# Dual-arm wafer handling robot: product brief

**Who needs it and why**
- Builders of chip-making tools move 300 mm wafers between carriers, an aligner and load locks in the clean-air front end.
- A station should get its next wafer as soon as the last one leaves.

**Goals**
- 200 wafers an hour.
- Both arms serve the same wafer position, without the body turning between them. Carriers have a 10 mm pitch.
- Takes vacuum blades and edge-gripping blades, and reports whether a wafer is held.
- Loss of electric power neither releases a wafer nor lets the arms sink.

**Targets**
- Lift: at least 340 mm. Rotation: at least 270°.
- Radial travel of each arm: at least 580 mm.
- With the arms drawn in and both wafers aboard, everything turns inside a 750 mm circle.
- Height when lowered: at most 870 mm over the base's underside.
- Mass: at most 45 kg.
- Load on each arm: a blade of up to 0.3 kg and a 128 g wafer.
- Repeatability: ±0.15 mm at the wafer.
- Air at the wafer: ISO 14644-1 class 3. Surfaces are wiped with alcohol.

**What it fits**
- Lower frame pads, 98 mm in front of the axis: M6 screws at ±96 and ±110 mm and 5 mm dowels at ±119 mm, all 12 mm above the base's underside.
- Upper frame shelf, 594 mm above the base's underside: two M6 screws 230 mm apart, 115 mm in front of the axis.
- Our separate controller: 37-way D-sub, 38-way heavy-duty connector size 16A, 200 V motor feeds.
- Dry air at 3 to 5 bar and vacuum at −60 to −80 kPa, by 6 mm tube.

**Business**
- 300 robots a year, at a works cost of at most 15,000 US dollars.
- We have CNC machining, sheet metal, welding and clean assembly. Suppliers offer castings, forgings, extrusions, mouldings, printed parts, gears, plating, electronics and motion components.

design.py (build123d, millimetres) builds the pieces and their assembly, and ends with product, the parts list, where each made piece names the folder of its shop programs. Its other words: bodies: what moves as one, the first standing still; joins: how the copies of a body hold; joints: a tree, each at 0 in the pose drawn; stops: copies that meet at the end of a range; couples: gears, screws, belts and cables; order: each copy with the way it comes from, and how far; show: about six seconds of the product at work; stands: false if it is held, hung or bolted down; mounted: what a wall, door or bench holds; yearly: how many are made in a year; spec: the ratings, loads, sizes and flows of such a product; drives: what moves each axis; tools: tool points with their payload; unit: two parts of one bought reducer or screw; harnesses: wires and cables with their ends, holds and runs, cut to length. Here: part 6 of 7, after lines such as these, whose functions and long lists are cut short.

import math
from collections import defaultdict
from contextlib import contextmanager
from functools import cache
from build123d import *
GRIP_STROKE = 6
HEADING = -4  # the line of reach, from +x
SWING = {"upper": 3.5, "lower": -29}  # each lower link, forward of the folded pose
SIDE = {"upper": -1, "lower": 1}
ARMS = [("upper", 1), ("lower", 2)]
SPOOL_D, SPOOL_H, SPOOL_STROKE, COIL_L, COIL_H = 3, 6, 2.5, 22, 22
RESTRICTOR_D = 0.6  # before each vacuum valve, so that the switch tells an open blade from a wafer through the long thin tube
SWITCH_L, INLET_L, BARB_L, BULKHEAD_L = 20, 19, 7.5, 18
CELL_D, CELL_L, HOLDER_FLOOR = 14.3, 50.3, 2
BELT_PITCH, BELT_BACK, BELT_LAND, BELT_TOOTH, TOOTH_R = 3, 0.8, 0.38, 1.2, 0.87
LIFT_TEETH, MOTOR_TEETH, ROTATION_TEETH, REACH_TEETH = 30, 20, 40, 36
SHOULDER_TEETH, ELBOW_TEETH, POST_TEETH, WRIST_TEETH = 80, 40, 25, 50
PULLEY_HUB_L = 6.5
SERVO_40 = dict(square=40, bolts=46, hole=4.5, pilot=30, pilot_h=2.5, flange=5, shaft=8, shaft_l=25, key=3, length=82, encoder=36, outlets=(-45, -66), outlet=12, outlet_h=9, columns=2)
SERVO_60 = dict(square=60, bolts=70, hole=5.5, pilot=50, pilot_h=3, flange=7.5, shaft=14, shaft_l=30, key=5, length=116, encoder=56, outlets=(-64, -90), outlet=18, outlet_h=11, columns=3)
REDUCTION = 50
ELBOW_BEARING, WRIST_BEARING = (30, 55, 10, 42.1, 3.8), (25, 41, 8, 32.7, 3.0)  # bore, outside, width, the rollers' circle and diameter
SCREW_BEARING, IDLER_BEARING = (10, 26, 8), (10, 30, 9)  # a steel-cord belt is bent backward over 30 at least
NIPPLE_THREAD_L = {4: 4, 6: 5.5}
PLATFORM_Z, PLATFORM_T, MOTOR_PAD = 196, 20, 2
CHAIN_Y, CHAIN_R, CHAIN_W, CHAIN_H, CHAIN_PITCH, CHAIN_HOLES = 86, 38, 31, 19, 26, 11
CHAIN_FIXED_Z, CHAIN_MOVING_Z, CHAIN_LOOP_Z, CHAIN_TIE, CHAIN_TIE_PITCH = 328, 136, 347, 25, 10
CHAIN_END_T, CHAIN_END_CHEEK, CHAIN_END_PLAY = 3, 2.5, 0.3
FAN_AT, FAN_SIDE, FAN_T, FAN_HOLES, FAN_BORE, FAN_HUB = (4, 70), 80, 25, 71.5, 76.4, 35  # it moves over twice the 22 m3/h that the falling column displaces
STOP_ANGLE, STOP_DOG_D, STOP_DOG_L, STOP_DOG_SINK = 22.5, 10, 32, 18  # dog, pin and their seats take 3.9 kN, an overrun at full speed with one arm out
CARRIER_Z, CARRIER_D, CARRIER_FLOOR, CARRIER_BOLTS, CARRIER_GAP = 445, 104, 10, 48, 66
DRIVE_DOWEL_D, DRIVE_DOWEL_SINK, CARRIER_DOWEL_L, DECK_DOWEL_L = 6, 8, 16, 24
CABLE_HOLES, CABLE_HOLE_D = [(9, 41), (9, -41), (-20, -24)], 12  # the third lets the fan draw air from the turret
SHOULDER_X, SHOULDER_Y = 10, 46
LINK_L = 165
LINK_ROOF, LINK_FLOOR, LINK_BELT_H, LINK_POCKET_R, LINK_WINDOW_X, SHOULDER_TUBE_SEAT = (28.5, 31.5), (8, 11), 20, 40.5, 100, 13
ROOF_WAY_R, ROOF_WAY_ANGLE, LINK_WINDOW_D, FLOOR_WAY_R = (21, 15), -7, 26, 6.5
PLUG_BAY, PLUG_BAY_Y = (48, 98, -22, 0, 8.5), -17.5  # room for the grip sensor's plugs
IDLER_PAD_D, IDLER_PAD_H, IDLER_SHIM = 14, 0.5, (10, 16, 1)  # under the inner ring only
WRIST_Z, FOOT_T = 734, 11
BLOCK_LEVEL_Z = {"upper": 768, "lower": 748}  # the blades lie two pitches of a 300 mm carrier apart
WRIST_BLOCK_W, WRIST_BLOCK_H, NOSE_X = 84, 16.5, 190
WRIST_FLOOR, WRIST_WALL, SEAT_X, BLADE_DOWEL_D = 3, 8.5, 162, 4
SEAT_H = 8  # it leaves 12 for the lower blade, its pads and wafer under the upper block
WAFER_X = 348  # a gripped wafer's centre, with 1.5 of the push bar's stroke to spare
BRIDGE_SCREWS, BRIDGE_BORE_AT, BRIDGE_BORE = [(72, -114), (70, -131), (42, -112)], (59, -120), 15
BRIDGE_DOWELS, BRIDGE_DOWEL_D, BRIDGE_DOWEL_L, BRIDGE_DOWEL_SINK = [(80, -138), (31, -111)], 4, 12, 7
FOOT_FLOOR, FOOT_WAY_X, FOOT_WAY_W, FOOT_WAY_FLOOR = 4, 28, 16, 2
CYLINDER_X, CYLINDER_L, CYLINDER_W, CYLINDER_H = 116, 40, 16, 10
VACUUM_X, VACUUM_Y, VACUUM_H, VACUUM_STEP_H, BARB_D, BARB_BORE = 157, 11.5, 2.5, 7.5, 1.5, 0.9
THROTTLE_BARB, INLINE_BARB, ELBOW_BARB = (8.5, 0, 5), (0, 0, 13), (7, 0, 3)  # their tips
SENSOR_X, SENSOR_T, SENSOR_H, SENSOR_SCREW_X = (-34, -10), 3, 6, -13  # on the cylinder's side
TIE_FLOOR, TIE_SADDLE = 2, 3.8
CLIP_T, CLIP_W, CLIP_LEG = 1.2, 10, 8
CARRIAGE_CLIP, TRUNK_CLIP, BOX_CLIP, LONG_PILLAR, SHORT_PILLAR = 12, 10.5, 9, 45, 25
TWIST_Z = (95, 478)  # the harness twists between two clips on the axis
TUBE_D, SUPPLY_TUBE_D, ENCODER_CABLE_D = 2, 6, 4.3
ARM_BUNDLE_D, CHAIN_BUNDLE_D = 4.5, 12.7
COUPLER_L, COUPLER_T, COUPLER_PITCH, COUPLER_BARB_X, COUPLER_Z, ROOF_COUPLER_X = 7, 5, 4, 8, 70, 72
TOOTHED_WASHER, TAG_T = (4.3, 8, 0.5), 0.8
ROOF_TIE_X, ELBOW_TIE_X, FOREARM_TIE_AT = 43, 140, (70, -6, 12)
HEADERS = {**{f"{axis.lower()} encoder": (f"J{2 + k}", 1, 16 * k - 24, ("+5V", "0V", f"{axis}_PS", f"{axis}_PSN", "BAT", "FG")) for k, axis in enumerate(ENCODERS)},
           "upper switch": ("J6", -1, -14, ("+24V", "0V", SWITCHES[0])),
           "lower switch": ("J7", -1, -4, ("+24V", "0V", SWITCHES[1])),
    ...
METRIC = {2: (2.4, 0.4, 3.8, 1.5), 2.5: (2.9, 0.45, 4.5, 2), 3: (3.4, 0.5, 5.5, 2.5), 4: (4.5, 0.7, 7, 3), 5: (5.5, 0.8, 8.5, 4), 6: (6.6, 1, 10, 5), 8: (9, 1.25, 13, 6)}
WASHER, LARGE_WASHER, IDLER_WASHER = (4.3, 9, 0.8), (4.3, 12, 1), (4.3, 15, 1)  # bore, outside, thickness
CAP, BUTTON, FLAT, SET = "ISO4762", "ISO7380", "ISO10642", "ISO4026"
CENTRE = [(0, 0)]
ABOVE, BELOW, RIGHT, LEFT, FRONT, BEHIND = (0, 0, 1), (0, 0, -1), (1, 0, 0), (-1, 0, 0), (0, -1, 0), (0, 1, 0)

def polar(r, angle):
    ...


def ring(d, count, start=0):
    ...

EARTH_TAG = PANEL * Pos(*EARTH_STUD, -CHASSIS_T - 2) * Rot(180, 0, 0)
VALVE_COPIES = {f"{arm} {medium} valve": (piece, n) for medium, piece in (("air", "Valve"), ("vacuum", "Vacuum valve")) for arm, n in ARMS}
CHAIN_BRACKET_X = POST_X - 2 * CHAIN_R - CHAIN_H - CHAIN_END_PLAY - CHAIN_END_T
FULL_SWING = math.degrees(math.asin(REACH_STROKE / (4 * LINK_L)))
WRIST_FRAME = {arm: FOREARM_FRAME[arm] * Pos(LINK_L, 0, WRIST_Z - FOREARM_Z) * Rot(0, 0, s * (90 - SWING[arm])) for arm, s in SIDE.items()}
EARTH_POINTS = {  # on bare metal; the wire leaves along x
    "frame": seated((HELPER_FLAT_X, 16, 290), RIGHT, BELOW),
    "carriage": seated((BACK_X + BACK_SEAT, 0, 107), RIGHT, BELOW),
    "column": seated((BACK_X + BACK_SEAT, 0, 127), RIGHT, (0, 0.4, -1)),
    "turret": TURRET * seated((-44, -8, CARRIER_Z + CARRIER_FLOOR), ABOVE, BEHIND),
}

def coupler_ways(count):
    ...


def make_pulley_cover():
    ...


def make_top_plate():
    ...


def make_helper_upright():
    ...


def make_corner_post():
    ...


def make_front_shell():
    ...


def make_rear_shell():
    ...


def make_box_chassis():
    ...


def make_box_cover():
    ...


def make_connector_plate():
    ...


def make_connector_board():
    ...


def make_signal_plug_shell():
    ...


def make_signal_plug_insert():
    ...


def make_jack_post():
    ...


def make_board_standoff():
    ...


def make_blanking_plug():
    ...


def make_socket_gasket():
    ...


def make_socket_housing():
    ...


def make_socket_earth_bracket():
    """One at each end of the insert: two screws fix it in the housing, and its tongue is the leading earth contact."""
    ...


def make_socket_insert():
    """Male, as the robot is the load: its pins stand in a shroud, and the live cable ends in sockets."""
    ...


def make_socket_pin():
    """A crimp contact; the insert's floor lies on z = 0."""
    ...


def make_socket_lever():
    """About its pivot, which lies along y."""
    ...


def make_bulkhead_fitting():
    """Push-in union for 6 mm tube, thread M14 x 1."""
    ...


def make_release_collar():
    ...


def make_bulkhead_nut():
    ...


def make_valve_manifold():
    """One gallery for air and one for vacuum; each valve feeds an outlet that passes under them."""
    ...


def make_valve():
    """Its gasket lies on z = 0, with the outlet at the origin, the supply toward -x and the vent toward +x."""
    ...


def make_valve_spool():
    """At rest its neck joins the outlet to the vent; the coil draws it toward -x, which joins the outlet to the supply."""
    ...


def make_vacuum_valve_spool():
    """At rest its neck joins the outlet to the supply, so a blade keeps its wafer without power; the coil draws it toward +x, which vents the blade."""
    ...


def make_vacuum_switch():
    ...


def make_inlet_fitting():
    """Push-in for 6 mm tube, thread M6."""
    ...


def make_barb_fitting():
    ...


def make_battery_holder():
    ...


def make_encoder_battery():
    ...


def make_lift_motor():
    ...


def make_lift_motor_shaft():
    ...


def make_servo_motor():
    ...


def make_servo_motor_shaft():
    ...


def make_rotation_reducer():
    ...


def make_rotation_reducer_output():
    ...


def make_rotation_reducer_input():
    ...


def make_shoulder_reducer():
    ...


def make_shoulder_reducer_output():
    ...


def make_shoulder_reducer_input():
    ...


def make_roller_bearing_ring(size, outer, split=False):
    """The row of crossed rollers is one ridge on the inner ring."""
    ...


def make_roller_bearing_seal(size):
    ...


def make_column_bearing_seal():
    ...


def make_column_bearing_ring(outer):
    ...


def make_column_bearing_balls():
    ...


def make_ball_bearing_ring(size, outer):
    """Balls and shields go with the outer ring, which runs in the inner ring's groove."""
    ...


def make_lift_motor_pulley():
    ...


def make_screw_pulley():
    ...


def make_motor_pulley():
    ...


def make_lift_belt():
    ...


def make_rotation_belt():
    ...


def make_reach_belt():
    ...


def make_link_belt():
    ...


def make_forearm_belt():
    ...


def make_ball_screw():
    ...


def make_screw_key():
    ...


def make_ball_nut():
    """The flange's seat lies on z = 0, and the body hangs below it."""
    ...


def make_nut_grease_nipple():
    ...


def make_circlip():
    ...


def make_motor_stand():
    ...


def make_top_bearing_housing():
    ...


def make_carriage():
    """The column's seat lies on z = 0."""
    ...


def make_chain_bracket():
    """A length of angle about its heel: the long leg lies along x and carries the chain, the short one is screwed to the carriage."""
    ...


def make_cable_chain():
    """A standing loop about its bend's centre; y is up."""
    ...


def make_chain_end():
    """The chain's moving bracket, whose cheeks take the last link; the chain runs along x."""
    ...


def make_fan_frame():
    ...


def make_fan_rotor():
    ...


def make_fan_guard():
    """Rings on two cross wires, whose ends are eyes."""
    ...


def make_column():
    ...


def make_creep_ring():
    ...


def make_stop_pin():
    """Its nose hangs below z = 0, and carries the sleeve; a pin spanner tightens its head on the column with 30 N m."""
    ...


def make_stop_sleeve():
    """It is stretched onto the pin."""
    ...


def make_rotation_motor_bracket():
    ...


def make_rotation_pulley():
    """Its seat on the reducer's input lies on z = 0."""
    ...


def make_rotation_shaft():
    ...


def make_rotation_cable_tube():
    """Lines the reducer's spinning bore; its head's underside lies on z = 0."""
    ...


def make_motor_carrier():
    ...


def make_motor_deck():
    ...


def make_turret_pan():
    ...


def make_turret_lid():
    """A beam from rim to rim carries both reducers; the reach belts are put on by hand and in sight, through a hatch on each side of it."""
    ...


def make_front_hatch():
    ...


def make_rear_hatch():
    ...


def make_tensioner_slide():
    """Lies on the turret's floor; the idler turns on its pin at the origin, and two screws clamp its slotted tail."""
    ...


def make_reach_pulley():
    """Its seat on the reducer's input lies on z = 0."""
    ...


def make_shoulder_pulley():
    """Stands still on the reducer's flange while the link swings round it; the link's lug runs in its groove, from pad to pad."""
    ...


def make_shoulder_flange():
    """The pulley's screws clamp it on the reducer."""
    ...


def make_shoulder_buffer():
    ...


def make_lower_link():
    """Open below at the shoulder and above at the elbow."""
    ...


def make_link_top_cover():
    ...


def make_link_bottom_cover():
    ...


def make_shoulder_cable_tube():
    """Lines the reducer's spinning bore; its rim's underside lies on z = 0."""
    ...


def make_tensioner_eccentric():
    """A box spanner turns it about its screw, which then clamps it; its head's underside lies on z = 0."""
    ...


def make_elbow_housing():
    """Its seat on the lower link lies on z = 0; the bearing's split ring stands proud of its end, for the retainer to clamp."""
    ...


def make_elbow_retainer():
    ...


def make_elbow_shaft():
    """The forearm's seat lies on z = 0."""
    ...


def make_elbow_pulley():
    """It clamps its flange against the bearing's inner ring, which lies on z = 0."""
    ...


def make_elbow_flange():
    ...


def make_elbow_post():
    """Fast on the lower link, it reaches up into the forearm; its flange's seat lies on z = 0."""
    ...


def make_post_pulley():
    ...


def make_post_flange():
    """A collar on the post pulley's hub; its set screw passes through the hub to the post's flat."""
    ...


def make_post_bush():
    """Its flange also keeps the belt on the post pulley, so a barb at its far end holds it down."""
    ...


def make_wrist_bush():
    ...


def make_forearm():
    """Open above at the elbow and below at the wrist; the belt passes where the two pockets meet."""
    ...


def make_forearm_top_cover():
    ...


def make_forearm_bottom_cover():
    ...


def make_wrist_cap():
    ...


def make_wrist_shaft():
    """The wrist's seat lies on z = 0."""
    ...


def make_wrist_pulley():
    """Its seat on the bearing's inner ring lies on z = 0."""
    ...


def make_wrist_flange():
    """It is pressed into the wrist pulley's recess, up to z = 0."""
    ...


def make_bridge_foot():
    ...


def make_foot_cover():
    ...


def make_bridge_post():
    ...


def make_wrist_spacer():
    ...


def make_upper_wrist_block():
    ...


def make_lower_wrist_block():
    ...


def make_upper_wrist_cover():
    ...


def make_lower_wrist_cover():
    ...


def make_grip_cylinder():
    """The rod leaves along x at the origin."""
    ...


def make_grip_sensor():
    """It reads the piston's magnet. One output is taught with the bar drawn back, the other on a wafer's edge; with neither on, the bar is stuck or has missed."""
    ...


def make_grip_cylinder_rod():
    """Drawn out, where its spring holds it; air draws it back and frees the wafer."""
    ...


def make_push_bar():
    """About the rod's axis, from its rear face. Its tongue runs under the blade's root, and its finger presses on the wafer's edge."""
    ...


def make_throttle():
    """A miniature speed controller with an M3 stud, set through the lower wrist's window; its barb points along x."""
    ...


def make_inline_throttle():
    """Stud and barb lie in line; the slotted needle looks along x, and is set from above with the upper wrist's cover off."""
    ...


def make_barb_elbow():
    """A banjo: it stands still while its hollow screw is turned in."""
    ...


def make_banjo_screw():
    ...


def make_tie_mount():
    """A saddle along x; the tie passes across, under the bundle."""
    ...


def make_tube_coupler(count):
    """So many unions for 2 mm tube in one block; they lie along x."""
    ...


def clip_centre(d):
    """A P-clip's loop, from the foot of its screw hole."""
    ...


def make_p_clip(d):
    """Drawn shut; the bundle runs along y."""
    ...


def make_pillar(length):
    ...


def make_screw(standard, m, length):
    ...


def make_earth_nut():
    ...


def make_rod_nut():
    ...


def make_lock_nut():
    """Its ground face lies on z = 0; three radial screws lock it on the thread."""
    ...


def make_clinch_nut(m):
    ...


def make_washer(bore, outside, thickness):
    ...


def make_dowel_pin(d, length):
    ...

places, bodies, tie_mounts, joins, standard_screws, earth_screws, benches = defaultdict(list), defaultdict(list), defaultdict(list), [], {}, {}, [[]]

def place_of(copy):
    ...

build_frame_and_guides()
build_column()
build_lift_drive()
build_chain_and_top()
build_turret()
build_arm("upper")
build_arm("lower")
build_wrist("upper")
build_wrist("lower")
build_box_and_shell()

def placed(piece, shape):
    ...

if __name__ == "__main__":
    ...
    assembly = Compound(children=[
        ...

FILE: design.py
        *placed("Fan frame", make_fan_frame()),  # Fan frame
        *placed("Fan rotor", make_fan_rotor()),  # Fan rotor
        *placed("Fan guard", make_fan_guard()),  # Fan guard
        *placed("Carriage", make_carriage()),  # Carriage
        *placed("Rotation reducer", make_rotation_reducer()),  # Rotation reducer
        *placed("Rotation reducer output", make_rotation_reducer_output()),  # Rotation reducer output
        *placed("Rotation reducer input", make_rotation_reducer_input()),  # Rotation reducer input
        *placed("Rotation pulley", make_rotation_pulley()),  # Rotation pulley
        *placed("Rotation shaft", make_rotation_shaft()),  # Rotation shaft
        *placed("Rotation cable tube", make_rotation_cable_tube()),  # Rotation cable tube
        *placed("Stop dog", make_dowel_pin(STOP_DOG_D, STOP_DOG_L)),  # Stop dog
        *placed("Motor carrier", make_motor_carrier()),  # Motor carrier
        *placed("Carrier dowel", make_dowel_pin(DRIVE_DOWEL_D, CARRIER_DOWEL_L)),  # Carrier dowel
        *placed("Deck dowel", make_dowel_pin(DRIVE_DOWEL_D, DECK_DOWEL_L)),  # Deck dowel
        *placed("Column", make_column()),  # Column
        *placed("Stop pin", make_stop_pin()),  # Stop pin
        *placed("Stop sleeve", make_stop_sleeve()),  # Stop sleeve
        *placed("Creep ring", make_creep_ring()),  # Creep ring
        *placed("Rotation motor bracket", make_rotation_motor_bracket()),  # Rotation motor bracket
        *placed("Servo motor", make_servo_motor()),  # Servo motor
        *placed("Servo motor shaft", make_servo_motor_shaft()),  # Servo motor shaft
        *placed("Motor pulley", make_motor_pulley()),  # Motor pulley
        *placed("Rotation belt", make_rotation_belt()),  # Rotation belt
        *placed("Motor deck", make_motor_deck()),  # Motor deck
        *placed("Column bearing outer ring", make_column_bearing_ring(outer=True)),  # Column bearing outer ring
        *placed("Column bearing inner ring", make_column_bearing_ring(outer=False)),  # Column bearing inner ring
        *placed("Column bearing balls", make_column_bearing_balls()),  # Column bearing balls
        *placed("Column bearing seal", make_column_bearing_seal()),  # Column bearing seal
        *placed("Ball screw", make_ball_screw()),  # Ball screw
        *placed("Ball nut", make_ball_nut()),  # Ball nut
        *placed("Nut grease nipple", make_nut_grease_nipple()),  # Nut grease nipple
        *placed("Lock nut", make_lock_nut()),  # Lock nut
        *placed("Screw key", make_screw_key()),  # Screw key
        *placed("Screw pulley", make_screw_pulley()),  # Screw pulley
        *placed("Lift motor", make_lift_motor()),  # Lift motor
        *placed("Lift motor shaft", make_lift_motor_shaft()),  # Lift motor shaft
        *placed("Lift motor pulley", make_lift_motor_pulley()),  # Lift motor pulley
        *placed("Motor stand", make_motor_stand()),  # Motor stand
        *placed("Lift belt", make_lift_belt()),  # Lift belt
        *placed("Pulley cover", make_pulley_cover()),  # Pulley cover
        *placed("Chain bracket", make_chain_bracket()),  # Chain bracket
        *placed("Corner post", make_corner_post()),  # Corner post
        *placed("Cable chain", make_cable_chain()),  # Cable chain
        *placed("Chain end", make_chain_end()),  # Chain end
        *placed("Helper upright", make_helper_upright()),  # Helper upright
        *placed("Top bearing housing", make_top_bearing_housing()),  # Top bearing housing
        *placed("Screw bearing outer ring", make_ball_bearing_ring(SCREW_BEARING, outer=True)),  # Screw bearing outer ring
        *placed("Screw bearing inner ring", make_ball_bearing_ring(SCREW_BEARING, outer=False)),  # Screw bearing inner ring
        *placed("Circlip", make_circlip()),  # Circlip
        *placed("Top plate", make_top_plate()),  # Top plate
        *placed("Turret pan", make_turret_pan()),  # Turret pan
        *placed("Tensioner slide", make_tensioner_slide()),  # Tensioner slide
        *placed("Reach idler outer ring", make_ball_bearing_ring(IDLER_BEARING, outer=True)),  # Reach idler outer ring
        *placed("Reach idler inner ring", make_ball_bearing_ring(IDLER_BEARING, outer=False)),  # Reach idler inner ring
        *placed("Large washer", make_washer(*LARGE_WASHER)),  # Large washer
        *placed("Idler washer", make_washer(*IDLER_WASHER)),  # Idler washer
        *placed("Washer", make_washer(*WASHER)),  # Washer
        *placed("Toothed washer", make_washer(*TOOTHED_WASHER)),  # Toothed washer
        *placed("Idler shim", make_washer(*IDLER_SHIM)),  # Idler shim
        *placed("Reach belt", make_reach_belt()),  # Reach belt
        *placed("Turret plug", make_screw(FLAT, 4, 8)),  # Turret plug
        *placed("Turret lid", make_turret_lid()),  # Turret lid
        *placed("Front hatch", make_front_hatch()),  # Front hatch
        *placed("Rear hatch", make_rear_hatch()),  # Rear hatch
        *placed("Shoulder reducer", make_shoulder_reducer()),  # Shoulder reducer
        *placed("Shoulder reducer input", make_shoulder_reducer_input()),  # Shoulder reducer input
        *placed("Shoulder reducer output", make_shoulder_reducer_output()),  # Shoulder reducer output
        *placed("Reach pulley", make_reach_pulley()),  # Reach pulley
        *placed("Shoulder pulley", make_shoulder_pulley()),  # Shoulder pulley
        *placed("Shoulder flange", make_shoulder_flange()),  # Shoulder flange
        *placed("Shoulder buffer", make_shoulder_buffer()),  # Shoulder buffer
        *placed("Lower link", make_lower_link()),  # Lower link
        *placed("Elbow post", make_elbow_post()),  # Elbow post
        *placed("Elbow housing", make_elbow_housing()),  # Elbow housing
        *placed("Elbow bearing outer ring", make_roller_bearing_ring(ELBOW_BEARING, outer=True, split=True)),  # Elbow bearing outer ring
        *placed("Elbow bearing inner ring", make_roller_bearing_ring(ELBOW_BEARING, outer=False)),  # Elbow bearing inner ring
        *placed("Elbow bearing seal", make_roller_bearing_seal(ELBOW_BEARING)),  # Elbow bearing seal
        *placed("Elbow retainer", make_elbow_retainer()),  # Elbow retainer
        *placed("Elbow shaft", make_elbow_shaft()),  # Elbow shaft
        *placed("Elbow pulley", make_elbow_pulley()),  # Elbow pulley
        *placed("Elbow flange", make_elbow_flange()),  # Elbow flange
        *placed("Link belt", make_link_belt()),  # Link belt
        *placed("Tensioner eccentric", make_tensioner_eccentric()),  # Tensioner eccentric
        *placed("Idler bearing outer ring", make_ball_bearing_ring(IDLER_BEARING, outer=True)),  # Idler bearing outer ring
        *placed("Idler bearing inner ring", make_ball_bearing_ring(IDLER_BEARING, outer=False)),  # Idler bearing inner ring
        *placed("Link bottom cover", make_link_bottom_cover()),  # Link bottom cover
        *placed("Shoulder cable tube", make_shoulder_cable_tube()),  # Shoulder cable tube
        *placed("Link top cover", make_link_top_cover()),  # Link top cover
        *placed("Forearm", make_forearm()),  # Forearm
        *placed("Wrist bearing outer ring", make_roller_bearing_ring(WRIST_BEARING, outer=True)),  # Wrist bearing outer ring
        *placed("Wrist bearing inner ring", make_roller_bearing_ring(WRIST_BEARING, outer=False)),  # Wrist bearing inner ring
        *placed("Wrist bearing seal", make_roller_bearing_seal(WRIST_BEARING)),  # Wrist bearing seal
        *placed("Wrist cap", make_wrist_cap()),  # Wrist cap
        *placed("Wrist shaft", make_wrist_shaft()),  # Wrist shaft
        *placed("Wrist pulley", make_wrist_pulley()),  # Wrist pulley
        *placed("Wrist flange", make_wrist_flange()),  # Wrist flange
        *placed("Wrist bush", make_wrist_bush()),  # Wrist bush
        *placed("Forearm belt", make_forearm_belt()),  # Forearm belt
        *placed("Forearm bottom cover", make_forearm_bottom_cover()),  # Forearm bottom cover
        *placed("Post pulley", make_post_pulley()),  # Post pulley
        *placed("Post flange", make_post_flange()),  # Post flange
        *placed("Post bush", make_post_bush()),  # Post bush
        *placed("Forearm top cover", make_forearm_top_cover()),  # Forearm top cover
        *placed("Bridge foot", make_bridge_foot()),  # Bridge foot
        *placed("Bridge post", make_bridge_post()),  # Bridge post
        *placed("Bridge dowel", make_dowel_pin(BRIDGE_DOWEL_D, BRIDGE_DOWEL_L)),  # Bridge dowel
        *placed("Foot cover", make_foot_cover()),  # Foot cover
        *placed("Upper wrist block", make_upper_wrist_block()),  # Upper wrist block
        *placed("Grip cylinder", make_grip_cylinder()),  # Grip cylinder
        *placed("Grip cylinder rod", make_grip_cylinder_rod()),  # Grip cylinder rod
        *placed("Grip sensor", make_grip_sensor()),  # Grip sensor
        *placed("Rod nut", make_rod_nut()),  # Rod nut
        *placed("Push bar", make_push_bar()),  # Push bar
        *placed("Throttle", make_throttle()),  # Throttle
        *placed("Inline throttle", make_inline_throttle()),  # Inline throttle
        *placed("Barb elbow", make_barb_elbow()),  # Barb elbow
        *placed("Banjo screw", make_banjo_screw()),  # Banjo screw
        *placed("Upper wrist cover", make_upper_wrist_cover()),  # Upper wrist cover
        *placed("Wrist spacer", make_wrist_spacer()),  # Wrist spacer
        *placed("Lower wrist block", make_lower_wrist_block()),  # Lower wrist block
        *placed("Lower wrist cover", make_lower_wrist_cover()),  # Lower wrist cover

        *placed("Box chassis", make_box_chassis()),  # Box chassis
        *placed("Clinch nut M3", make_clinch_nut(3)),  # Clinch nut M3
        *placed("Clinch nut M4", make_clinch_nut(4)),  # Clinch nut M4
        *placed("Earth nut", make_earth_nut()),  # Earth nut
        *placed("Bulkhead fitting", make_bulkhead_fitting()),  # Bulkhead fitting
        *placed("Release collar", make_release_collar()),  # Release collar
        *placed("Bulkhead nut", make_bulkhead_nut()),  # Bulkhead nut
        *placed("Connector plate", make_connector_plate()),  # Connector plate
        *placed("Signal plug shell", make_signal_plug_shell()),  # Signal plug shell
        *placed("Signal plug insert", make_signal_plug_insert()),  # Signal plug insert
        *placed("Jack post", make_jack_post()),  # Jack post
        *placed("Board standoff", make_board_standoff()),  # Board standoff
        *placed("Blanking plug", make_blanking_plug()),  # Blanking plug
        *placed("Socket gasket", make_socket_gasket()),  # Socket gasket
        *placed("Socket housing", make_socket_housing()),  # Socket housing
        *placed("Socket insert", make_socket_insert()),  # Socket insert
        *placed("Socket pin", make_socket_pin()),  # Socket pin
        *placed("Socket earth bracket", make_socket_earth_bracket()),  # Socket earth bracket
        *placed("Socket lever", make_socket_lever()),  # Socket lever
        *placed("Connector board", make_connector_board()),  # Connector board
        *placed("Valve manifold", make_valve_manifold()),  # Valve manifold
        *placed("Inlet fitting", make_inlet_fitting()),  # Inlet fitting
        *placed("Barb fitting", make_barb_fitting()),  # Barb fitting
        *placed("Vacuum switch", make_vacuum_switch()),  # Vacuum switch
        *placed("Valve", make_valve()),  # Valve
        *placed("Valve spool", make_valve_spool()),  # Valve spool
        *placed("Vacuum valve", make_valve()),  # Vacuum valve
        *placed("Vacuum valve spool", make_vacuum_valve_spool()),  # Vacuum valve spool
        *placed("Carriage coupler", make_tube_coupler(4)),  # Carriage coupler
        *placed("Arm coupler", make_tube_coupler(3)),  # Arm coupler
        *placed("Tie mount", make_tie_mount()),  # Tie mount
        *placed("Long pillar", make_pillar(LONG_PILLAR)),  # Long pillar
        *placed("Short pillar", make_pillar(SHORT_PILLAR)),  # Short pillar
        *placed("Carriage clip", make_p_clip(CARRIAGE_CLIP)),  # Carriage clip
        *placed("Trunk clip", make_p_clip(TRUNK_CLIP)),  # Trunk clip
        *placed("Box clip", make_p_clip(BOX_CLIP)),  # Box clip
        *placed("Battery holder", make_battery_holder()),  # Battery holder
        *placed("Encoder battery", make_encoder_battery()),  # Encoder battery
        *placed("Front shell", make_front_shell()),  # Front shell
        *placed("Rear shell", make_rear_shell()),  # Rear shell
        *placed("Box cover", make_box_cover()),  # Box cover
        *placed("Button screw M3x6", make_screw(BUTTON, 3, 6)),  # Button screw M3x6
        *placed("Button screw M3x12", make_screw(BUTTON, 3, 12)),  # Button screw M3x12
        *placed("Button screw M4x8", make_screw(BUTTON, 4, 8)),  # Button screw M4x8
        *placed("Button screw M4x35", make_screw(BUTTON, 4, 35)),  # Button screw M4x35
        *placed("Button screw M5x18", make_screw(BUTTON, 5, 18)),  # Button screw M5x18
        *placed("Cap screw M2x6", make_screw(CAP, 2, 6)),  # Cap screw M2x6
        *placed("Cap screw M2x16", make_screw(CAP, 2, 16)),  # Cap screw M2x16
        *placed("Cap screw M2.5x6", make_screw(CAP, 2.5, 6)),  # Cap screw M2.5x6
        *placed("Cap screw M2.5x8", make_screw(CAP, 2.5, 8)),  # Cap screw M2.5x8
        *placed("Cap screw M2.5x10", make_screw(CAP, 2.5, 10)),  # Cap screw M2.5x10
        *placed("Cap screw M3x6", make_screw(CAP, 3, 6)),  # Cap screw M3x6
        *placed("Cap screw M3x8", make_screw(CAP, 3, 8)),  # Cap screw M3x8
        *placed("Cap screw M3x12", make_screw(CAP, 3, 12)),  # Cap screw M3x12
        *placed("Cap screw M3x14", make_screw(CAP, 3, 14)),  # Cap screw M3x14
        *placed("Cap screw M3x16", make_screw(CAP, 3, 16)),  # Cap screw M3x16
        *placed("Cap screw M3x22", make_screw(CAP, 3, 22)),  # Cap screw M3x22
        *placed("Cap screw M3x25", make_screw(CAP, 3, 25)),  # Cap screw M3x25
        *placed("Cap screw M4x8", make_screw(CAP, 4, 8)),  # Cap screw M4x8
        *placed("Cap screw M4x10", make_screw(CAP, 4, 10)),  # Cap screw M4x10
        *placed("Cap screw M4x12", make_screw(CAP, 4, 12)),  # Cap screw M4x12
        *placed("Cap screw M4x14", make_screw(CAP, 4, 14)),  # Cap screw M4x14
        *placed("Cap screw M4x16", make_screw(CAP, 4, 16)),  # Cap screw M4x16
        *placed("Cap screw M4x18", make_screw(CAP, 4, 18)),  # Cap screw M4x18
        *placed("Cap screw M4x20", make_screw(CAP, 4, 20)),  # Cap screw M4x20
        *placed("Cap screw M4x45", make_screw(CAP, 4, 45)),  # Cap screw M4x45
        *placed("Cap screw M5x16", make_screw(CAP, 5, 16)),  # Cap screw M5x16
        *placed("Cap screw M5x20", make_screw(CAP, 5, 20)),  # Cap screw M5x20
        *placed("Cap screw M5x25", make_screw(CAP, 5, 25)),  # Cap screw M5x25
        *placed("Cap screw M6x20", make_screw(CAP, 6, 20)),  # Cap screw M6x20
        *placed("Cap screw M6x25", make_screw(CAP, 6, 25)),  # Cap screw M6x25
        *placed("Countersunk screw M2.5x5", make_screw(FLAT, 2.5, 5)),  # Countersunk screw M2.5x5
        *placed("Countersunk screw M2.5x6", make_screw(FLAT, 2.5, 6)),  # Countersunk screw M2.5x6
        *placed("Countersunk screw M2.5x8", make_screw(FLAT, 2.5, 8)),  # Countersunk screw M2.5x8
        *placed("Countersunk screw M2.5x10", make_screw(FLAT, 2.5, 10)),  # Countersunk screw M2.5x10
        *placed("Countersunk screw M3x8", make_screw(FLAT, 3, 8)),  # Countersunk screw M3x8
        *placed("Countersunk screw M3x16", make_screw(FLAT, 3, 16)),  # Countersunk screw M3x16
        *placed("Countersunk screw M4x8", make_screw(FLAT, 4, 8)),  # Countersunk screw M4x8
        *placed("Countersunk screw M4x12", make_screw(FLAT, 4, 12)),  # Countersunk screw M4x12
        *placed("Set screw M3x4", make_screw(SET, 3, 4)),  # Set screw M3x4
        *placed("Set screw M3x6", make_screw(SET, 3, 6)),  # Set screw M3x6
        *placed("Set screw M4x3", make_screw(SET, 4, 3)),  # Set screw M4x3
        *placed("Set screw M4x5", make_screw(SET, 4, 5)),  # Set screw M4x5
        *placed("Set screw M4x20", make_screw(SET, 4, 20)),  # Set screw M4x20
    ])


# ======== Wiring and tubes

ENCODER_COLOURS = ("red", "black", "blue", "white", "orange", "grey")
PHASES = {"U": "red", "V": "white", "W": "blue", "FG": "green"}
MOTORS = {"lift": "Lift motor-1", "rotation": "Servo motor-3", "upper": "Servo motor-1", "lower": "Servo motor-2"}
BOX_WIRED = "Encoder battery-1"  # the last step before the shells go on
DECK_WIRED = "Cap screw M4x12-8"  # the reach motors' last screw
INLINE_PAIRS = {"power pair": ("Micro-Fit 2x4", (-27, -12, 76)), "encoder pair": ("DF11 2x6", (-38, -19, 58)), "sensor pair": ("DF11 2x4", (-27, -14, 58))}
SENSOR_COLOURS = ("brown", "blue", "black", "white")
TUBES = [f"{arm} {medium}" for arm in SIDE for medium in ("air", "vacuum")]
EARTH_WIRE = "0.75 mm2 flex green-yellow"


def on(copy, *point):
    """A point of that copy, in the product's frame."""
    return tuple((place_of(copy) * Pos(*point)).position)


def way_on(copy, way):
    return tuple(Vector(on(copy, *way)) - place_of(copy).position)


def end_on(copy, by, at, out, after=BOX_WIRED, **more):
    return {"on": copy, "by": by, "at": on(copy, *at), "out": way_on(copy, out), "after": after, **more}


def header(unit):
    return {"board": "Connector board-1", "ref": HEADERS[unit][0], "after": BOX_WIRED, "keyed": "by a marker sleeve"}


def tied(copy, at, along=RIGHT, after=BOX_WIRED):
    return {"tie": copy, "at": on(copy, *at), "along": way_on(copy, along), "after": after}


def on_mount(name, d, n=1, **more):
    return tied(tie_mounts[name][n - 1], (0, 0, TIE_SADDLE + d / 2), **more)


def in_clip(copy, d, after):
    return {"by": copy, "at": on(copy, *clip_centre(d).position), "along": way_on(copy, BEHIND), "after": after}


def motor_plug(axis, encoder, **more):
    s = SERVO_60 if axis == "lift" else SERVO_40
    plug = "DF11 2x3" if encoder else f"Micro-Fit 2x{s['columns']}"
    return end_on(MOTORS[axis], plug, (0, (s["square"] + s["outlet"]) / 2, s["outlets"][encoder]), BEHIND, row=way_on(MOTORS[axis], RIGHT)) | more


def earth_ring(name):
    seat = Plane(EARTH_POINTS[name] * Pos(0, 0, TOOTHED_WASHER[2]))
    return {"on": earth_screws[name], "by": "ring M4", "at": tuple(seat.origin), "out": tuple(seat.x_dir), "row": tuple(seat.z_dir), "after": earth_screws[name]}


def coupler_ends(copy, tubes, side, after):
    """Side 1 looks toward the wrists."""
    return {f"{tube} union": end_on(copy, "fitting", (side * COUPLER_BARB_X, y, COUPLER_T / 2), (side, 0, 0), after) for tube, y in zip(tubes, coupler_ways(len(tubes)))}


def inline_pairs(other, out):
    return {name: {"by": by, "at": at, "out": out, "row": ABOVE, "body": "carriage", "mates": f"{other}.{name}", "after": "Trunk clip-2"} for name, (by, at) in INLINE_PAIRS.items()}


def roof_pair(n, side, mate):
    """The grip sensor's plugs lie beside the tube unions; side 1 looks toward the wrist."""
    coupler = f"Arm coupler-{n}"
    return {"by": "PicoBlade 4", "at": on(coupler, 0, PLUG_BAY_Y, COUPLER_T / 2), "out": way_on(coupler, (side, 0, 0)), "row": way_on(coupler, BEHIND),
            "body": f"{ARMS[n - 1][0]} link", "mates": mate, "after": coupler}


def sensor_wires(n, start, end, size="AWG28"):
    """Both hands share the board's plug and the pair on the carriage."""
    def pin(at, k):
        return f"{at}.{k + (4 * n - 4 if at in ('grips plug', 'sensor pair') else 0)}"

    nets = HEADERS["grips"][3][4 * n - 4:]
    return [[net, pin(start, k), pin(end, k), f"{size} PTFE flex {colour}", 0.02] for k, (net, colour) in enumerate(zip(nets, SENSOR_COLOURS), 1)]


def tube(start, end):
    return {"kind": "antistatic PU hose", "d": TUBE_D, "from": start, "to": end}


def encoder_cable(axis, start, end):
    """The two reach encoders share one pair of plugs."""
    def pin(at, k):
        return str(k + (6 if (at, axis) == ("encoder pair", "lower") else 0))

    cores = [[net, pin(start, k), pin(end, k), colour, 0.15 if k < 3 else 0.02] for k, (net, colour) in enumerate(zip(HEADERS[f"{axis} encoder"][3], ENCODER_COLOURS), 1)]
    return {"kind": "6x0.08 screened robot cable, twisted pairs", "d": ENCODER_CABLE_D, "from": start, "to": end, "cores": cores}


def motor_wires(axis, start, first, end, end_first=1):
    return [[f"{axis.upper()}_{phase}", f"{start}.{first + k}", f"{end}.{end_first + k}", f"AWG24 PTFE flex 600 V {colour}", 0 if phase == "FG" else 1.6 if axis == "lift" else 0.9]
            for k, (phase, colour) in enumerate(PHASES.items())]


def unit_wires(unit, end, colours, amps, first=0):
    """The leads that a unit comes with, crimped into its header's plug."""
    return [[HEADERS[unit][3][first + k], f"{unit} plug.{first + k + 1}", f"{end}.{k + 1}", f"AWG26 {colour}", amps] for k, colour in enumerate(colours)]


def trunk_harness():
    """From the box through the chain to the carriage, where the column's harness is plugged to it."""
    ends = {"socket": end_on("Socket insert-1", "heavy-duty 38", (0, 0, -8), BELOW, on="Socket housing-1", drawn="Socket insert-1", fitted_in_place=True, amps=10),
            "earth": {"on": "Set screw M4x20-1", "by": "ring M4", "at": EARTH_TAG.position, "out": LEFT, "row": BEHIND, "after": BOX_WIRED},
            "frame earth": earth_ring("frame"), "carriage earth": earth_ring("carriage"),
            "fan": end_on("Fan frame-1", "lead", (FAN_SIDE / 2 - 4, -17, 7), RIGHT, row=BEHIND),
            "battery": end_on("Battery holder-1", "lead", (0, CELL_L / 2 + 3.5, 9), BEHIND),
            "grips plug": header("grips") | {"fitted_in_place": True},
            "fan plug": header("fan"), "battery plug": header("battery"), "lift power": motor_plug("lift", encoder=False),
            "rotation power": motor_plug("rotation", encoder=False), "rotation encoder": motor_plug("rotation", encoder=True),
            **{f"{axis} plug": header(f"{axis} encoder") | {"fitted_in_place": True} for axis in ("rotation", *SIDE)},
            **{name: end_on(f"Barb fitting-{k}", "fitting", (0, 0, BARB_L), ABOVE) for k, name in enumerate(VALVE_COPIES, 1)},
            **coupler_ends("Carriage coupler-1", TUBES, -1, "Carriage clip-1"), **inline_pairs("Column", BEHIND)}
    holds = {**{f"{name} tie": on_mount(name, d) for name, d in (("socket", 7.4), ("earth", 4.8), ("lift power", 3), ("riser", 5), ("fan riser", 1.8), ("fan", 1.8))},
             "box clip": in_clip("Box clip-1", BOX_CLIP, BOX_WIRED),
             "tubes": {"at": (121, 90, 232), "along": ABOVE},
             "notch": {"at": (88, 82, 267), "along": LEFT},
             "chain foot": on_mount("chain foot", CHAIN_BUNDLE_D),
             "chain head": {"tie": "Chain end-1", "at": (CHAIN_BRACKET_X + CHAIN_END_T + CHAIN_BUNDLE_D / 2, CHAIN_Y, CHAIN_MOVING_Z - CHAIN_TIE), "along": ABOVE, "after": BOX_WIRED},
             "carriage clip": in_clip("Carriage clip-1", CARRIAGE_CLIP, "Carriage clip-1")}
    runs = [["socket", 44, "socket tie"],
            ["socket tie", 138, (123, -4, 140), (123, 2, 200), "earth tie", 90, (123, -18, 305), "earth"], ["earth tie", 31, "frame earth"],
            ["socket tie", 100, (128, -3, 142), (134, -2, 205), "fan plug"],
            ["socket tie", 110, (131, -4, 142), (156, -2, 205), "battery plug"],
            ["socket tie", 26, (124, 20, 125), "battery"],
            ["socket tie", 84, (121, 28, 122), (111, 35, 100), "fan riser tie", 82, (102, 40, 36), (84, 53, 27), "fan tie", 27, "fan"],
            ["socket tie", 75, (121, 33, 125), (108, 39, 121), (96, 30, 118), "lift power tie", 33, "lift power"],
            {"via": ["socket tie", 130, (120, 42, 126), (104, 60, 135), (104, 50, 160), "riser tie", 115, (110, 55, 235), (106, 77, 262), "notch"], "cover": "ties"},
            *[[f"{axis} plug", 110, (158, 40, z), "box clip"] for axis, z in (("upper", 273), ("lower", 264), ("rotation", 255))],
            *[[name, length, "tubes"] for name, length in zip(VALVE_COPIES, (85, 55, 70, 42))],
            ["grips plug", 100, (138, 35, 278), "box clip"], ["box clip", 38, "notch"], ["tubes", 60, (113, 87, 258), "notch"], ["notch", 63, (58, 85, 277), "chain foot"],
            {"via": ["chain foot", 406, "chain head"], "chain": True, "in": "Cable chain-1", "cover": "braid"},
            {"via": ["chain head", 88, (-28, 73, 77), "carriage clip"], "cover": "braid"},
            ["carriage clip", 75, (-10, 12, 64), (12, 8, 84), "rotation power"],
            ["carriage clip", 63, (-2, 6, 66), "rotation encoder"],
            ["carriage clip", 65, (-34, 10, 76), "carriage earth"], ["carriage clip", 45, "power pair"], ["carriage clip", 52, "encoder pair"], ["carriage clip", 45, "sensor pair"],
            *[["carriage clip", 46, f"{name} union"] for name in TUBES]]
    wires = [*motor_wires("lift", "socket", 1, "lift power"), *motor_wires("rotation", "socket", 5, "rotation power"),
             *motor_wires("upper", "socket", 9, "power pair"), *motor_wires("lower", "socket", 13, "power pair", 5),
             *[[net, f"socket.{17 + k}", f"lift power.{5 + k}", f"AWG24 PTFE flex 600 V {colour}", 0.3] for k, (net, colour) in enumerate((("BRAKE+", "yellow"), ("BRAKE-", "black")))],
             ["PE", "socket.38", "earth.1", EARTH_WIRE], ["PE", "socket.37", "frame earth.1", EARTH_WIRE],  # from the insert's two leading earth contacts, which have no numbers
             ["PE", "frame earth.1", "carriage earth.1", EARTH_WIRE],  # the frame's ring has a barrel for two wires
             *[wire for _, n in ARMS for wire in sensor_wires(n, "grips plug", "sensor pair")],
             *unit_wires("fan", "fan", ("red", "black"), 0.1), *unit_wires("battery", "battery", ("red", "black"), 0.001)]
    cables = [encoder_cable("rotation", "rotation plug", "rotation encoder"), *[encoder_cable(arm, f"{arm} plug", "encoder pair") for arm in SIDE],
              *[tube(f"{name} valve", f"{name} union") for name in TUBES]]
    return {"name": "Trunk", "after": "Short pillar-2", "ends": ends, "holds": holds, "runs": runs, "wires": wires, "cables": cables}


def column_harness():
    """It takes the rotation's twist. Its plugs pass the hollow reducer and the rotation belt, and its tubes end on the links' roofs."""
    ends = {"column earth": earth_ring("column"), "turret earth": earth_ring("turret"),
            **coupler_ends("Carriage coupler-1", TUBES, 1, "Carriage clip-1"), **inline_pairs("Trunk", FRONT)}
    holds = {"lower clip": in_clip("Trunk clip-2", TRUNK_CLIP, "Trunk clip-2"), "upper clip": in_clip("Trunk clip-1", TRUNK_CLIP, "Trunk clip-1")}
    runs = [["power pair", 85, (-15, -38, 72), (-3, -20, 72), "lower clip"], ["encoder pair", 130, (-17, -48, 56), (3, -25, 60), "lower clip"],
            ["sensor pair", 90, (-15, -34, 58), (-1, -18, 62), "lower clip"],
            *[[f"{name} union", 118, (-26, -42, 66), (-4, -19, 66), "lower clip"] for name in TUBES], ["column earth", 85, (-44, 9, 104), (-25, 6, 88), (-10, 2, 78), "lower clip"],
            {"via": ["lower clip", 392, (0, 0, PLATFORM_Z), (0, 0, CARRIER_Z), "upper clip"], "cover": "braid"}, ["upper clip", 90, (-12, 4, 496), (-34, 16, 478), "turret earth"]]
    wires, cables = [["PE", "column earth.1", "turret earth.1", EARTH_WIRE]], []
    for arm, n in ARMS:
        link, motor, coupler, hole = f"Lower link-{n}", MOTORS[arm], f"Arm coupler-{n}", CABLE_HOLES[2 - n]
        ends |= {f"{arm} power": motor_plug(arm, encoder=False, after=DECK_WIRED, row=ABOVE, keyed="by a marker sleeve"),
                 f"{arm} encoder": motor_plug(arm, encoder=True, after=DECK_WIRED, exit=BELOW),
                 f"{arm} vent": {"by": "open", "at": (0, 9 * SIDE[arm], TWIST_Z[1] - 18), "out": ABOVE, "body": "turret"},  # the fan draws off what the cylinder breathes out
                 f"{arm} roof pair": roof_pair(n, -1, f"{arm.title()} arm.roof pair"),
                 **coupler_ends(coupler, [f"{arm} arm {medium}" for medium in ("air", "vent", "vacuum")], -1, coupler)}
        holds[f"{arm} roof"] = tied(link, (*polar(ROOF_TIE_X, ROOF_WAY_ANGLE), LINK_ROOF[1] + ARM_BUNDLE_D / 2), polar(1, ROOF_WAY_ANGLE), coupler)
        to_shoulder = [on("Motor deck-1", hole[0], 0.7 * hole[1], -75), on("Motor deck-1", *hole, 0), on(link, 0, 0, -25), on(link, -2, 0, 24), on(link, 12, 0, LINK_ROOF[1] + 3)]
        encoder, power, shoulder = {"upper": (69, 107, 292), "lower": (66, 102, 297)}[arm]  # free lengths
        runs += [["upper clip", encoder, f"{arm} encoder"], ["upper clip", power, on(motor, -12 * SIDE[arm], 28, -88), on(motor, -10 * SIDE[arm], 38, -56), f"{arm} power"],
                 ["upper clip", 22, f"{arm} vent"], ["upper clip", shoulder, *to_shoulder, f"{arm} roof"],
                 *[[f"{arm} roof", 22, f"{arm} arm {medium} union"] for medium in ("air", "vent", "vacuum")], [f"{arm} roof", 35, f"{arm} roof pair"]]
        wires += motor_wires(arm, "power pair", 4 * n - 3, f"{arm} power") + sensor_wires(n, "sensor pair", f"{arm} roof pair")
        cables += [encoder_cable(arm, "encoder pair", f"{arm} encoder"), tube(f"{arm} vent", f"{arm} arm vent union"),
                   *[tube(f"{arm} {medium} union", f"{arm} arm {medium} union") for medium in ("air", "vacuum")]]
    return {"name": "Column", "after": DECK_WIRED, "ends": ends, "holds": holds, "runs": runs, "wires": wires, "cables": cables}


def arm_harness(arm, n):
    """Three tubes and the grip sensor's leads, which cross elbow and wrist along their axes."""
    link, forearm, block, coupler, in_wrist = f"Lower link-{n}", f"Forearm-{n}", f"{arm.title()} wrist block-1", f"Arm coupler-{n}", tie_mounts[f"{arm} wrist"][0]
    throttle, barb, out = {"upper": ("Inline throttle", INLINE_BARB, ABOVE), "lower": ("Throttle", THROTTLE_BARB, RIGHT)}[arm]
    media = ("air", "vent", "vacuum")
    ends = {**coupler_ends(coupler, media, 1, coupler),
            "vent": end_on(f"{throttle}-1", "fitting", barb, out, in_wrist), "air": end_on(f"{throttle}-2", "fitting", barb, out, in_wrist),
            "vacuum": end_on(f"Barb elbow-{n}", "fitting", ELBOW_BARB, RIGHT, in_wrist),
            "roof pair": roof_pair(n, 1, f"Column.{arm} roof pair"),
            "sensor": end_on(f"Grip sensor-{n}", "lead", (SENSOR_X[0], (CYLINDER_W + SENSOR_T) / 2, 0), LEFT, in_wrist, row=ABOVE)}
    holds = {"elbow": tied(link, (ELBOW_TIE_X, 0, LINK_FLOOR[0] - ARM_BUNDLE_D / 2), after=coupler),
             "forearm": on_mount("forearm", ARM_BUNDLE_D, n, after=tie_mounts["forearm"][n - 1]),
             "wrist": on_mount(f"{arm} wrist", ARM_BUNDLE_D, after=in_wrist)}
    past_belt = [on(link, 97, -11, 31), on(link, 109, -8, 18), on(link, 122, -3, 6)]
    through_elbow = [on(link, LINK_L - 9, 0, 5), on(link, LINK_L + 2, 0, 15), on(forearm, -2, 0, 17), on(forearm, 10, -2, 27), on(forearm, 40, -8, 25)]
    through_wrist = [on(forearm, 100, -4, 12), on(forearm, 130, 0, 4.5), on(forearm, LINK_L - 15, 0, 4.5), on(forearm, LINK_L, 0, 18), on(forearm, LINK_L, 0, 33)]
    if arm == "upper":
        foot = [on("Bridge foot-1", *Vector(BRIDGE_BORE_AT) * part + (0, 0, FOOT_FLOOR + 2.5)) for part in (0.08, 0.5, 0.92)]
        through_wrist += [*foot, on("Bridge post-1", *BRIDGE_BORE_AT, 6), on("Bridge post-1", *BRIDGE_BORE_AT, 21), on(block, 28, -120, 11), "bridge", 90]
        holds["bridge"] = on_mount("bridge", ARM_BUNDLE_D, after=tie_mounts["bridge"][0])
        ways = {"air": (75, [(75, 8, 11), (93, 12, 10)]), "vent": (65, [(70, 10, 7), (82, 13, 7)]), "vacuum": (170, [(54, 44, 9), (82, 64, 9)]), "sensor": (90, [(56, 35, 8), (68, 54, 8)])}
    else:
        through_wrist += [on(block, 0, 0, 0), on(block, 10, -8, 10)]
        ways = {"air": (135, [(70, -68, 12), (100, -74, 12.5), (122, -68, 10)]), "vent": (60, [(58, -57, 8)]), "vacuum": (121, [(55, -36, 9), (85, -28, 9)]), "sensor": (55, [(58, -40, 7)])}
    runs = [*[[f"{medium} union", 75, *past_belt, "elbow"] for medium in media], ["roof pair", 92, on(link, 90, -22, 34), *past_belt, "elbow"],
            ["elbow", 163, *through_elbow, "forearm", {"upper": 324, "lower": 195}[arm], *through_wrist, "wrist"],
            *[["wrist", length, *[on(block, *p) for p in points], medium] for medium, (length, points) in ways.items()]]
    return {"name": f"{arm.title()} arm", "after": coupler, "ends": ends, "holds": holds, "runs": runs,
            "wires": sensor_wires(n, "roof pair", "sensor", "AWG30"), "cables": [tube(f"{medium} union", medium) for medium in media]}


def lift_encoder_harness():
    return {"name": "Lift encoder", "after": BOX_WIRED, "ends": {"lift plug": header("lift encoder"), "lift encoder": motor_plug("lift", encoder=True)},
            "holds": {"under valves": on_mount("under valves", ENCODER_CABLE_D)},
            "runs": [["lift plug", 150, (161, 30, 214), (163, 48, 180), (154, 53, 146), "under valves", 95, (104, 44, 138), (97, 10, 142), "lift encoder"]],
            "cables": [encoder_cable("lift", "lift plug", "lift encoder")]}


def valve_harness():
    ends = {name: end_on(f"{piece}-{n}", "lead", (s * COIL_L / 2, 0, COIL_H - 4), (s, 0, 0), row=ABOVE) for (name, (piece, n)), s in zip(VALVE_COPIES.items(), (-1, -1, 1, 1))}
    return {"name": "Valves", "after": BOX_WIRED, "ends": {"valves plug": header("valves"), **ends}, "holds": {"fork": {"at": (147, 13, 212), "along": BELOW}},
            "runs": [{"via": ["valves plug", 50, (142, 10, 234), "fork"], "cover": "sleeve"}, *[["fork", length, name] for length, name in zip((60, 33, 48, 21), VALVE_COPIES)]],
            "wires": [wire for k, name in enumerate(VALVE_COPIES) for wire in unit_wires("valves", name, ("red", "black"), 0.02, 2 * k)]}


def switch_harness(arm, n):
    unit, switch = f"{arm} switch", f"Vacuum switch-{n}"
    return {"name": unit.capitalize(), "after": BOX_WIRED, "ends": {f"{unit} plug": header(unit), "switch": end_on(switch, "lead", (0, 0, SWITCH_L), ABOVE)},
            "runs": [{"via": [f"{unit} plug", {"upper": 148, "lower": 118}[arm], (146, 30, 265 - 10 * n), (160, 82 - 10 * n, 210), "switch"], "cover": "twisted"}],
            "wires": unit_wires(unit, "switch", ("brown", "blue", "black"), 0.02)}


def supply_tube(medium, bulkhead, inlet, length):
    ends = {"panel": end_on(f"Bulkhead fitting-{bulkhead}", "fitting", (0, 0, -BULKHEAD_L), BELOW), "manifold": end_on(f"Inlet fitting-{inlet}", "fitting", (0, 0, INLET_L), ABOVE)}
    return {"name": f"{medium} supply", "after": BOX_WIRED, "ends": ends, "runs": [["panel", length, "manifold"]],
            "cables": [{"kind": "PU hose", "d": SUPPLY_TUBE_D, "from": "panel", "to": "manifold"}]}


# ======== The product

def made(material, finish, *names, **more):
    return {name: {"folder": name.lower().replace(" ", "_"), "material": material, "finish": finish, **more} for name in names}


def bought(title, material, finish, grams, **more):
    return {"bought": title, "material": material, "finish": finish, "grams": grams, **more}


def thread(d, start, end, male=False, pitch=None):
    return {"male": male, "d": d, "pitch": pitch or METRIC[d][1], "from": start, "to": end}


def threads(d, points, z0, z1, male=False, pitch=None):
    return [thread(d, (x, y, z0), (x, y, z1), male, pitch) for x, y in points]


def grease_port(m, at, inward):
    return thread(m, at, tuple(Vector(at) + Vector(inward) * (NIPPLE_THREAD_L[m] + 2)))


def nipple_piece(m, kind, grams):
    return bought(f"grease nipple M{m}, {kind}", "zinc steel", "zinc steel", grams, threads=threads(m, CENTRE, 0, -NIPPLE_THREAD_L[m], True))


def servo_pieces(name, title, grams):
    return {name: bought(title, "aluminium and steel", "black paint", grams[0]), f"{name} shaft": bought(title, "steel C45", "steel", grams[1])}


def reducer_pieces(name, title, s, grams):
    return {name: bought(title, "alloy steel", "grey steel", grams[0]),
            f"{name} output": bought(title, "bearing steel", "bright steel", grams[1], threads=threads(s["out_m"], ring(*s["out_bolts"]), s["out_z"], s["out_z"] - 1.5 * s["out_m"])),
            f"{name} input": bought(title, "alloy steel", "bright steel", grams[2], threads=threads(3, ring(*s["end_bolts"]), s["in_z"], s["in_z"] + 4.5))}


def bearing_pieces(name, title, grams=None):
    return {f"{name} {which} ring": bought(title, "bearing steel", "ground steel", grams[k]) if grams else {"bought": title} for k, which in enumerate(("outer", "inner"))}


def sealed_bearing_pieces(name, title, grams):
    return {**bearing_pieces(name, title, grams), f"{name} seal": bought(title, "rubber NBR", "black rubber", grams[2])}


def pulley_piece(teeth, belt, bore, hub, m, grams):
    hole = thread(m, (bore / 2, 0, PULLEY_HUB_L / 2), (hub / 2, 0, PULLEY_HUB_L / 2))
    return bought(f"timing pulley HTD 3M, {teeth} teeth, {belt} mm belt, bore {bore}", "aluminium 6061", "aluminium", grams, threads=[hole])


def belt_piece(length, width):
    title = f"timing belt HTD 3M, steel cord, {width} wide, endless, {length} long, {length // BELT_PITCH} teeth"
    return bought(title, "rubber PU", "black rubber", round(length * width / 460, 1), flexible=True)


def pillar_piece(length):
    ends = threads(4, CENTRE, 0, -8, True) + threads(4, CENTRE, length, length - 8)
    return bought(f"hexagon standoff M4 x {length}, male and female", "brass", "nickel", round(0.35 * length), threads=ends)


def dowel_piece(d, length):
    return {"bought": f"ISO2338 {d}x{length}"}


def hard_dowel_piece(d, length, grams):
    return bought(f"hardened dowel pin {d} m6 x {length}, steel, ISO 8734", "hardened steel, 60 HRC", "ground steel", grams)


def clinch_nut_piece(m):
    return {"bought": f"CLINCH M{m}", "material": "hardened stainless steel A286", "finish": "stainless steel"}  # harder than the 304 sheet


def clip_piece(d):
    return bought(f"nylon P-clip {d} mm, {CLIP_W} wide, M4, black", "pa6", "black plastic", 0.9, flexible=True)


def hinge(name, on, moves, copy, **more):
    """A vertical axis through the origin of that copy."""
    return {"name": name, "type": "hinge", "on": on, "moves": moves, "at": place_of(copy).position, "axis": ABOVE, **more}


def arm_joints(arm, n):
    link, forearm, wrist = f"{arm} link", f"{arm} forearm", f"{arm} wrist"
    forward, back = (0, 0, -SIDE[arm]), (0, 0, SIDE[arm])  # a positive swing reaches out
    swing = [-FULL_SWING - SWING[arm], FULL_SWING - SWING[arm]]
    return [hinge(f"{arm} reach", "turret", link, f"Shoulder reducer-{n}", axis=forward, range=swing),
            hinge(f"{arm} elbow", link, forearm, f"Elbow shaft-{n}", axis=back, range=[2 * end for end in swing]),
            hinge(f"{arm} wrist", forearm, wrist, f"Wrist shaft-{n}", axis=forward, range=swing),
            hinge(f"{arm} input", "turret", f"{arm} input", f"Shoulder reducer-{n}"),
            hinge(f"{arm} motor", "turret", f"{arm} motor", f"Servo motor-{n}"),
            hinge(f"{arm} reach idler", "turret", f"{arm} reach idler", f"Reach idler outer ring-{n}"),
            hinge(f"{link} idler", link, f"{link} idler", f"Tensioner eccentric-{2 * n - 1}"),
            hinge(f"{forearm} idler", forearm, f"{forearm} idler", f"Tensioner eccentric-{2 * n}"),
            {"name": f"{arm} grip", "type": "slide", "on": wrist, "moves": f"{arm} push bar", "at": places["Grip cylinder"][n - 1].position,
             "axis": (*polar(1, HEADING), 0), "range": [-GRIP_STROKE, 0]}]


def belted(follows, drive, wheels, belt, **more):
    return {"follows": follows, "drive": drive, "between": wheels, "belt": belt, **more}


def arm_couples(arm, n):
    """Shoulder pulley and post pulley stand still while their link swings round them, so each belt turns the next joint back."""
    # No belt is crossed: the idlers turn backward because they run on the belts' backs
    return [{"follows": f"{arm} input", "drive": f"{arm} reach", "ratio": SIDE[arm] * REDUCTION, "between": [f"Shoulder reducer input-{n}", f"Shoulder reducer output-{n}"], "unit": True},
            belted(f"{arm} motor", f"{arm} input", [f"Motor pulley-{n}", f"Reach pulley-{n}"], f"Reach belt-{n}", ratio=REACH_TEETH / MOTOR_TEETH),
            belted(f"{arm} reach idler", f"{arm} input", [f"Reach idler outer ring-{n}", f"Reach pulley-{n}"], f"Reach belt-{n}", crossed=True),
            belted(f"{arm} elbow", f"{arm} reach", [f"Elbow pulley-{n}", f"Shoulder pulley-{n}"], f"Link belt-{n}", ratio=SHOULDER_TEETH / ELBOW_TEETH),
            belted(f"{arm} wrist", f"{arm} elbow", [f"Wrist pulley-{n}", f"Post pulley-{n}"], f"Forearm belt-{n}", ratio=POST_TEETH / WRIST_TEETH),
            belted(f"{arm} link idler", f"{arm} elbow", [f"Idler bearing outer ring-{4 * n - 3}", f"Elbow pulley-{n}"], f"Link belt-{n}", crossed=True),
            belted(f"{arm} forearm idler", f"{arm} wrist", [f"Idler bearing outer ring-{4 * n - 1}", f"Wrist pulley-{n}"], f"Forearm belt-{n}", crossed=True)]


def arm_drives(arm, n):
    return [{"joint": f"{arm} reach", "by": [f"Servo motor-{n}", f"Servo motor shaft-{n}"], "rated": 5.4, "peak": 18, "speed": 200, "brake": False},  # the reducer's rating
            {"joint": f"{arm} grip", "by": [f"Grip cylinder-{n}", f"Grip cylinder rod-{n}"], "rated": 9, "peak": 12, "speed": 50, "brake": False}]  # the spring's force, and what 3 bar gives against it


def wafer_centre(arm):
    return (WRIST_FRAME[arm] * Pos(WAFER_X, -SIDE[arm] * SHOULDER_Y, BLOCK_LEVEL_Z[arm] + SEAT_H - WRIST_Z)).position


def reach(arm, swing):
    return {f"{arm} reach": swing - SWING[arm]}


def grip(arm, shut):
    """Both coils are off while the hand holds: loss of power, air or a plug leaves the wafer gripped."""
    return {f"{arm} grip": (shut - 1) * GRIP_STROKE, f"{arm} air valve": (1 - shut) * SPOOL_STROKE, f"{arm} vacuum valve": (1 - shut) * SPOOL_STROKE}


def flows(arm, n):
    """Through each valve, and from the wrist's barb to the blade's seat; tubes join the rest."""
    through_valves = [{"of": medium, "bar": bar, "in": on(f"Inlet fitting-{k + 1}", 0, 0, INLET_L - 2), "out": on(f"Barb fitting-{n + 2 * k}", 0, 0, BARB_L - 1),
                       "open": {f"{arm} {medium} valve": open_at}, "shut": {f"{arm} {medium} valve": SPOOL_STROKE - open_at}, "bore": bore}
                      for k, (medium, bar, bore, open_at) in enumerate((("air", 5, 0.8, SPOOL_STROKE), ("vacuum", -0.8, RESTRICTOR_D, 0)))]
    port = on(f"{arm.title()} wrist block-1", (SEAT_X + NOSE_X) / 2, VACUUM_Y - SIDE[arm] * SHOULDER_Y, SEAT_H - 0.5)
    return [*through_valves, {"of": "vacuum", "bar": -0.8, "in": on(f"Barb elbow-{n}", ELBOW_BARB[0] - 1, *ELBOW_BARB[1:]), "out": port, "bore": 0.8}]


ALUMINIUM, BLACK, GREY = "aluminium 6061-T6", "#1b1b20 anodised aluminium", "#7d747b anodised aluminium"
RAIL = "profile rail and carriage 15, standard, 560 long, two carriages with oil reservoirs, 11.4 kN"
BALL_SCREW = "ball screw and nut 16 x 10, thread 503 long, oil reservoir, ends machined to order, 10.8 kN"
THIN_BEARING = "thin section bearing 100 x 116 x 8, four-point, sealed both sides, 9.4 kN"
SUPPORT = "fixed screw support FK12, flange 54, pilot 36"
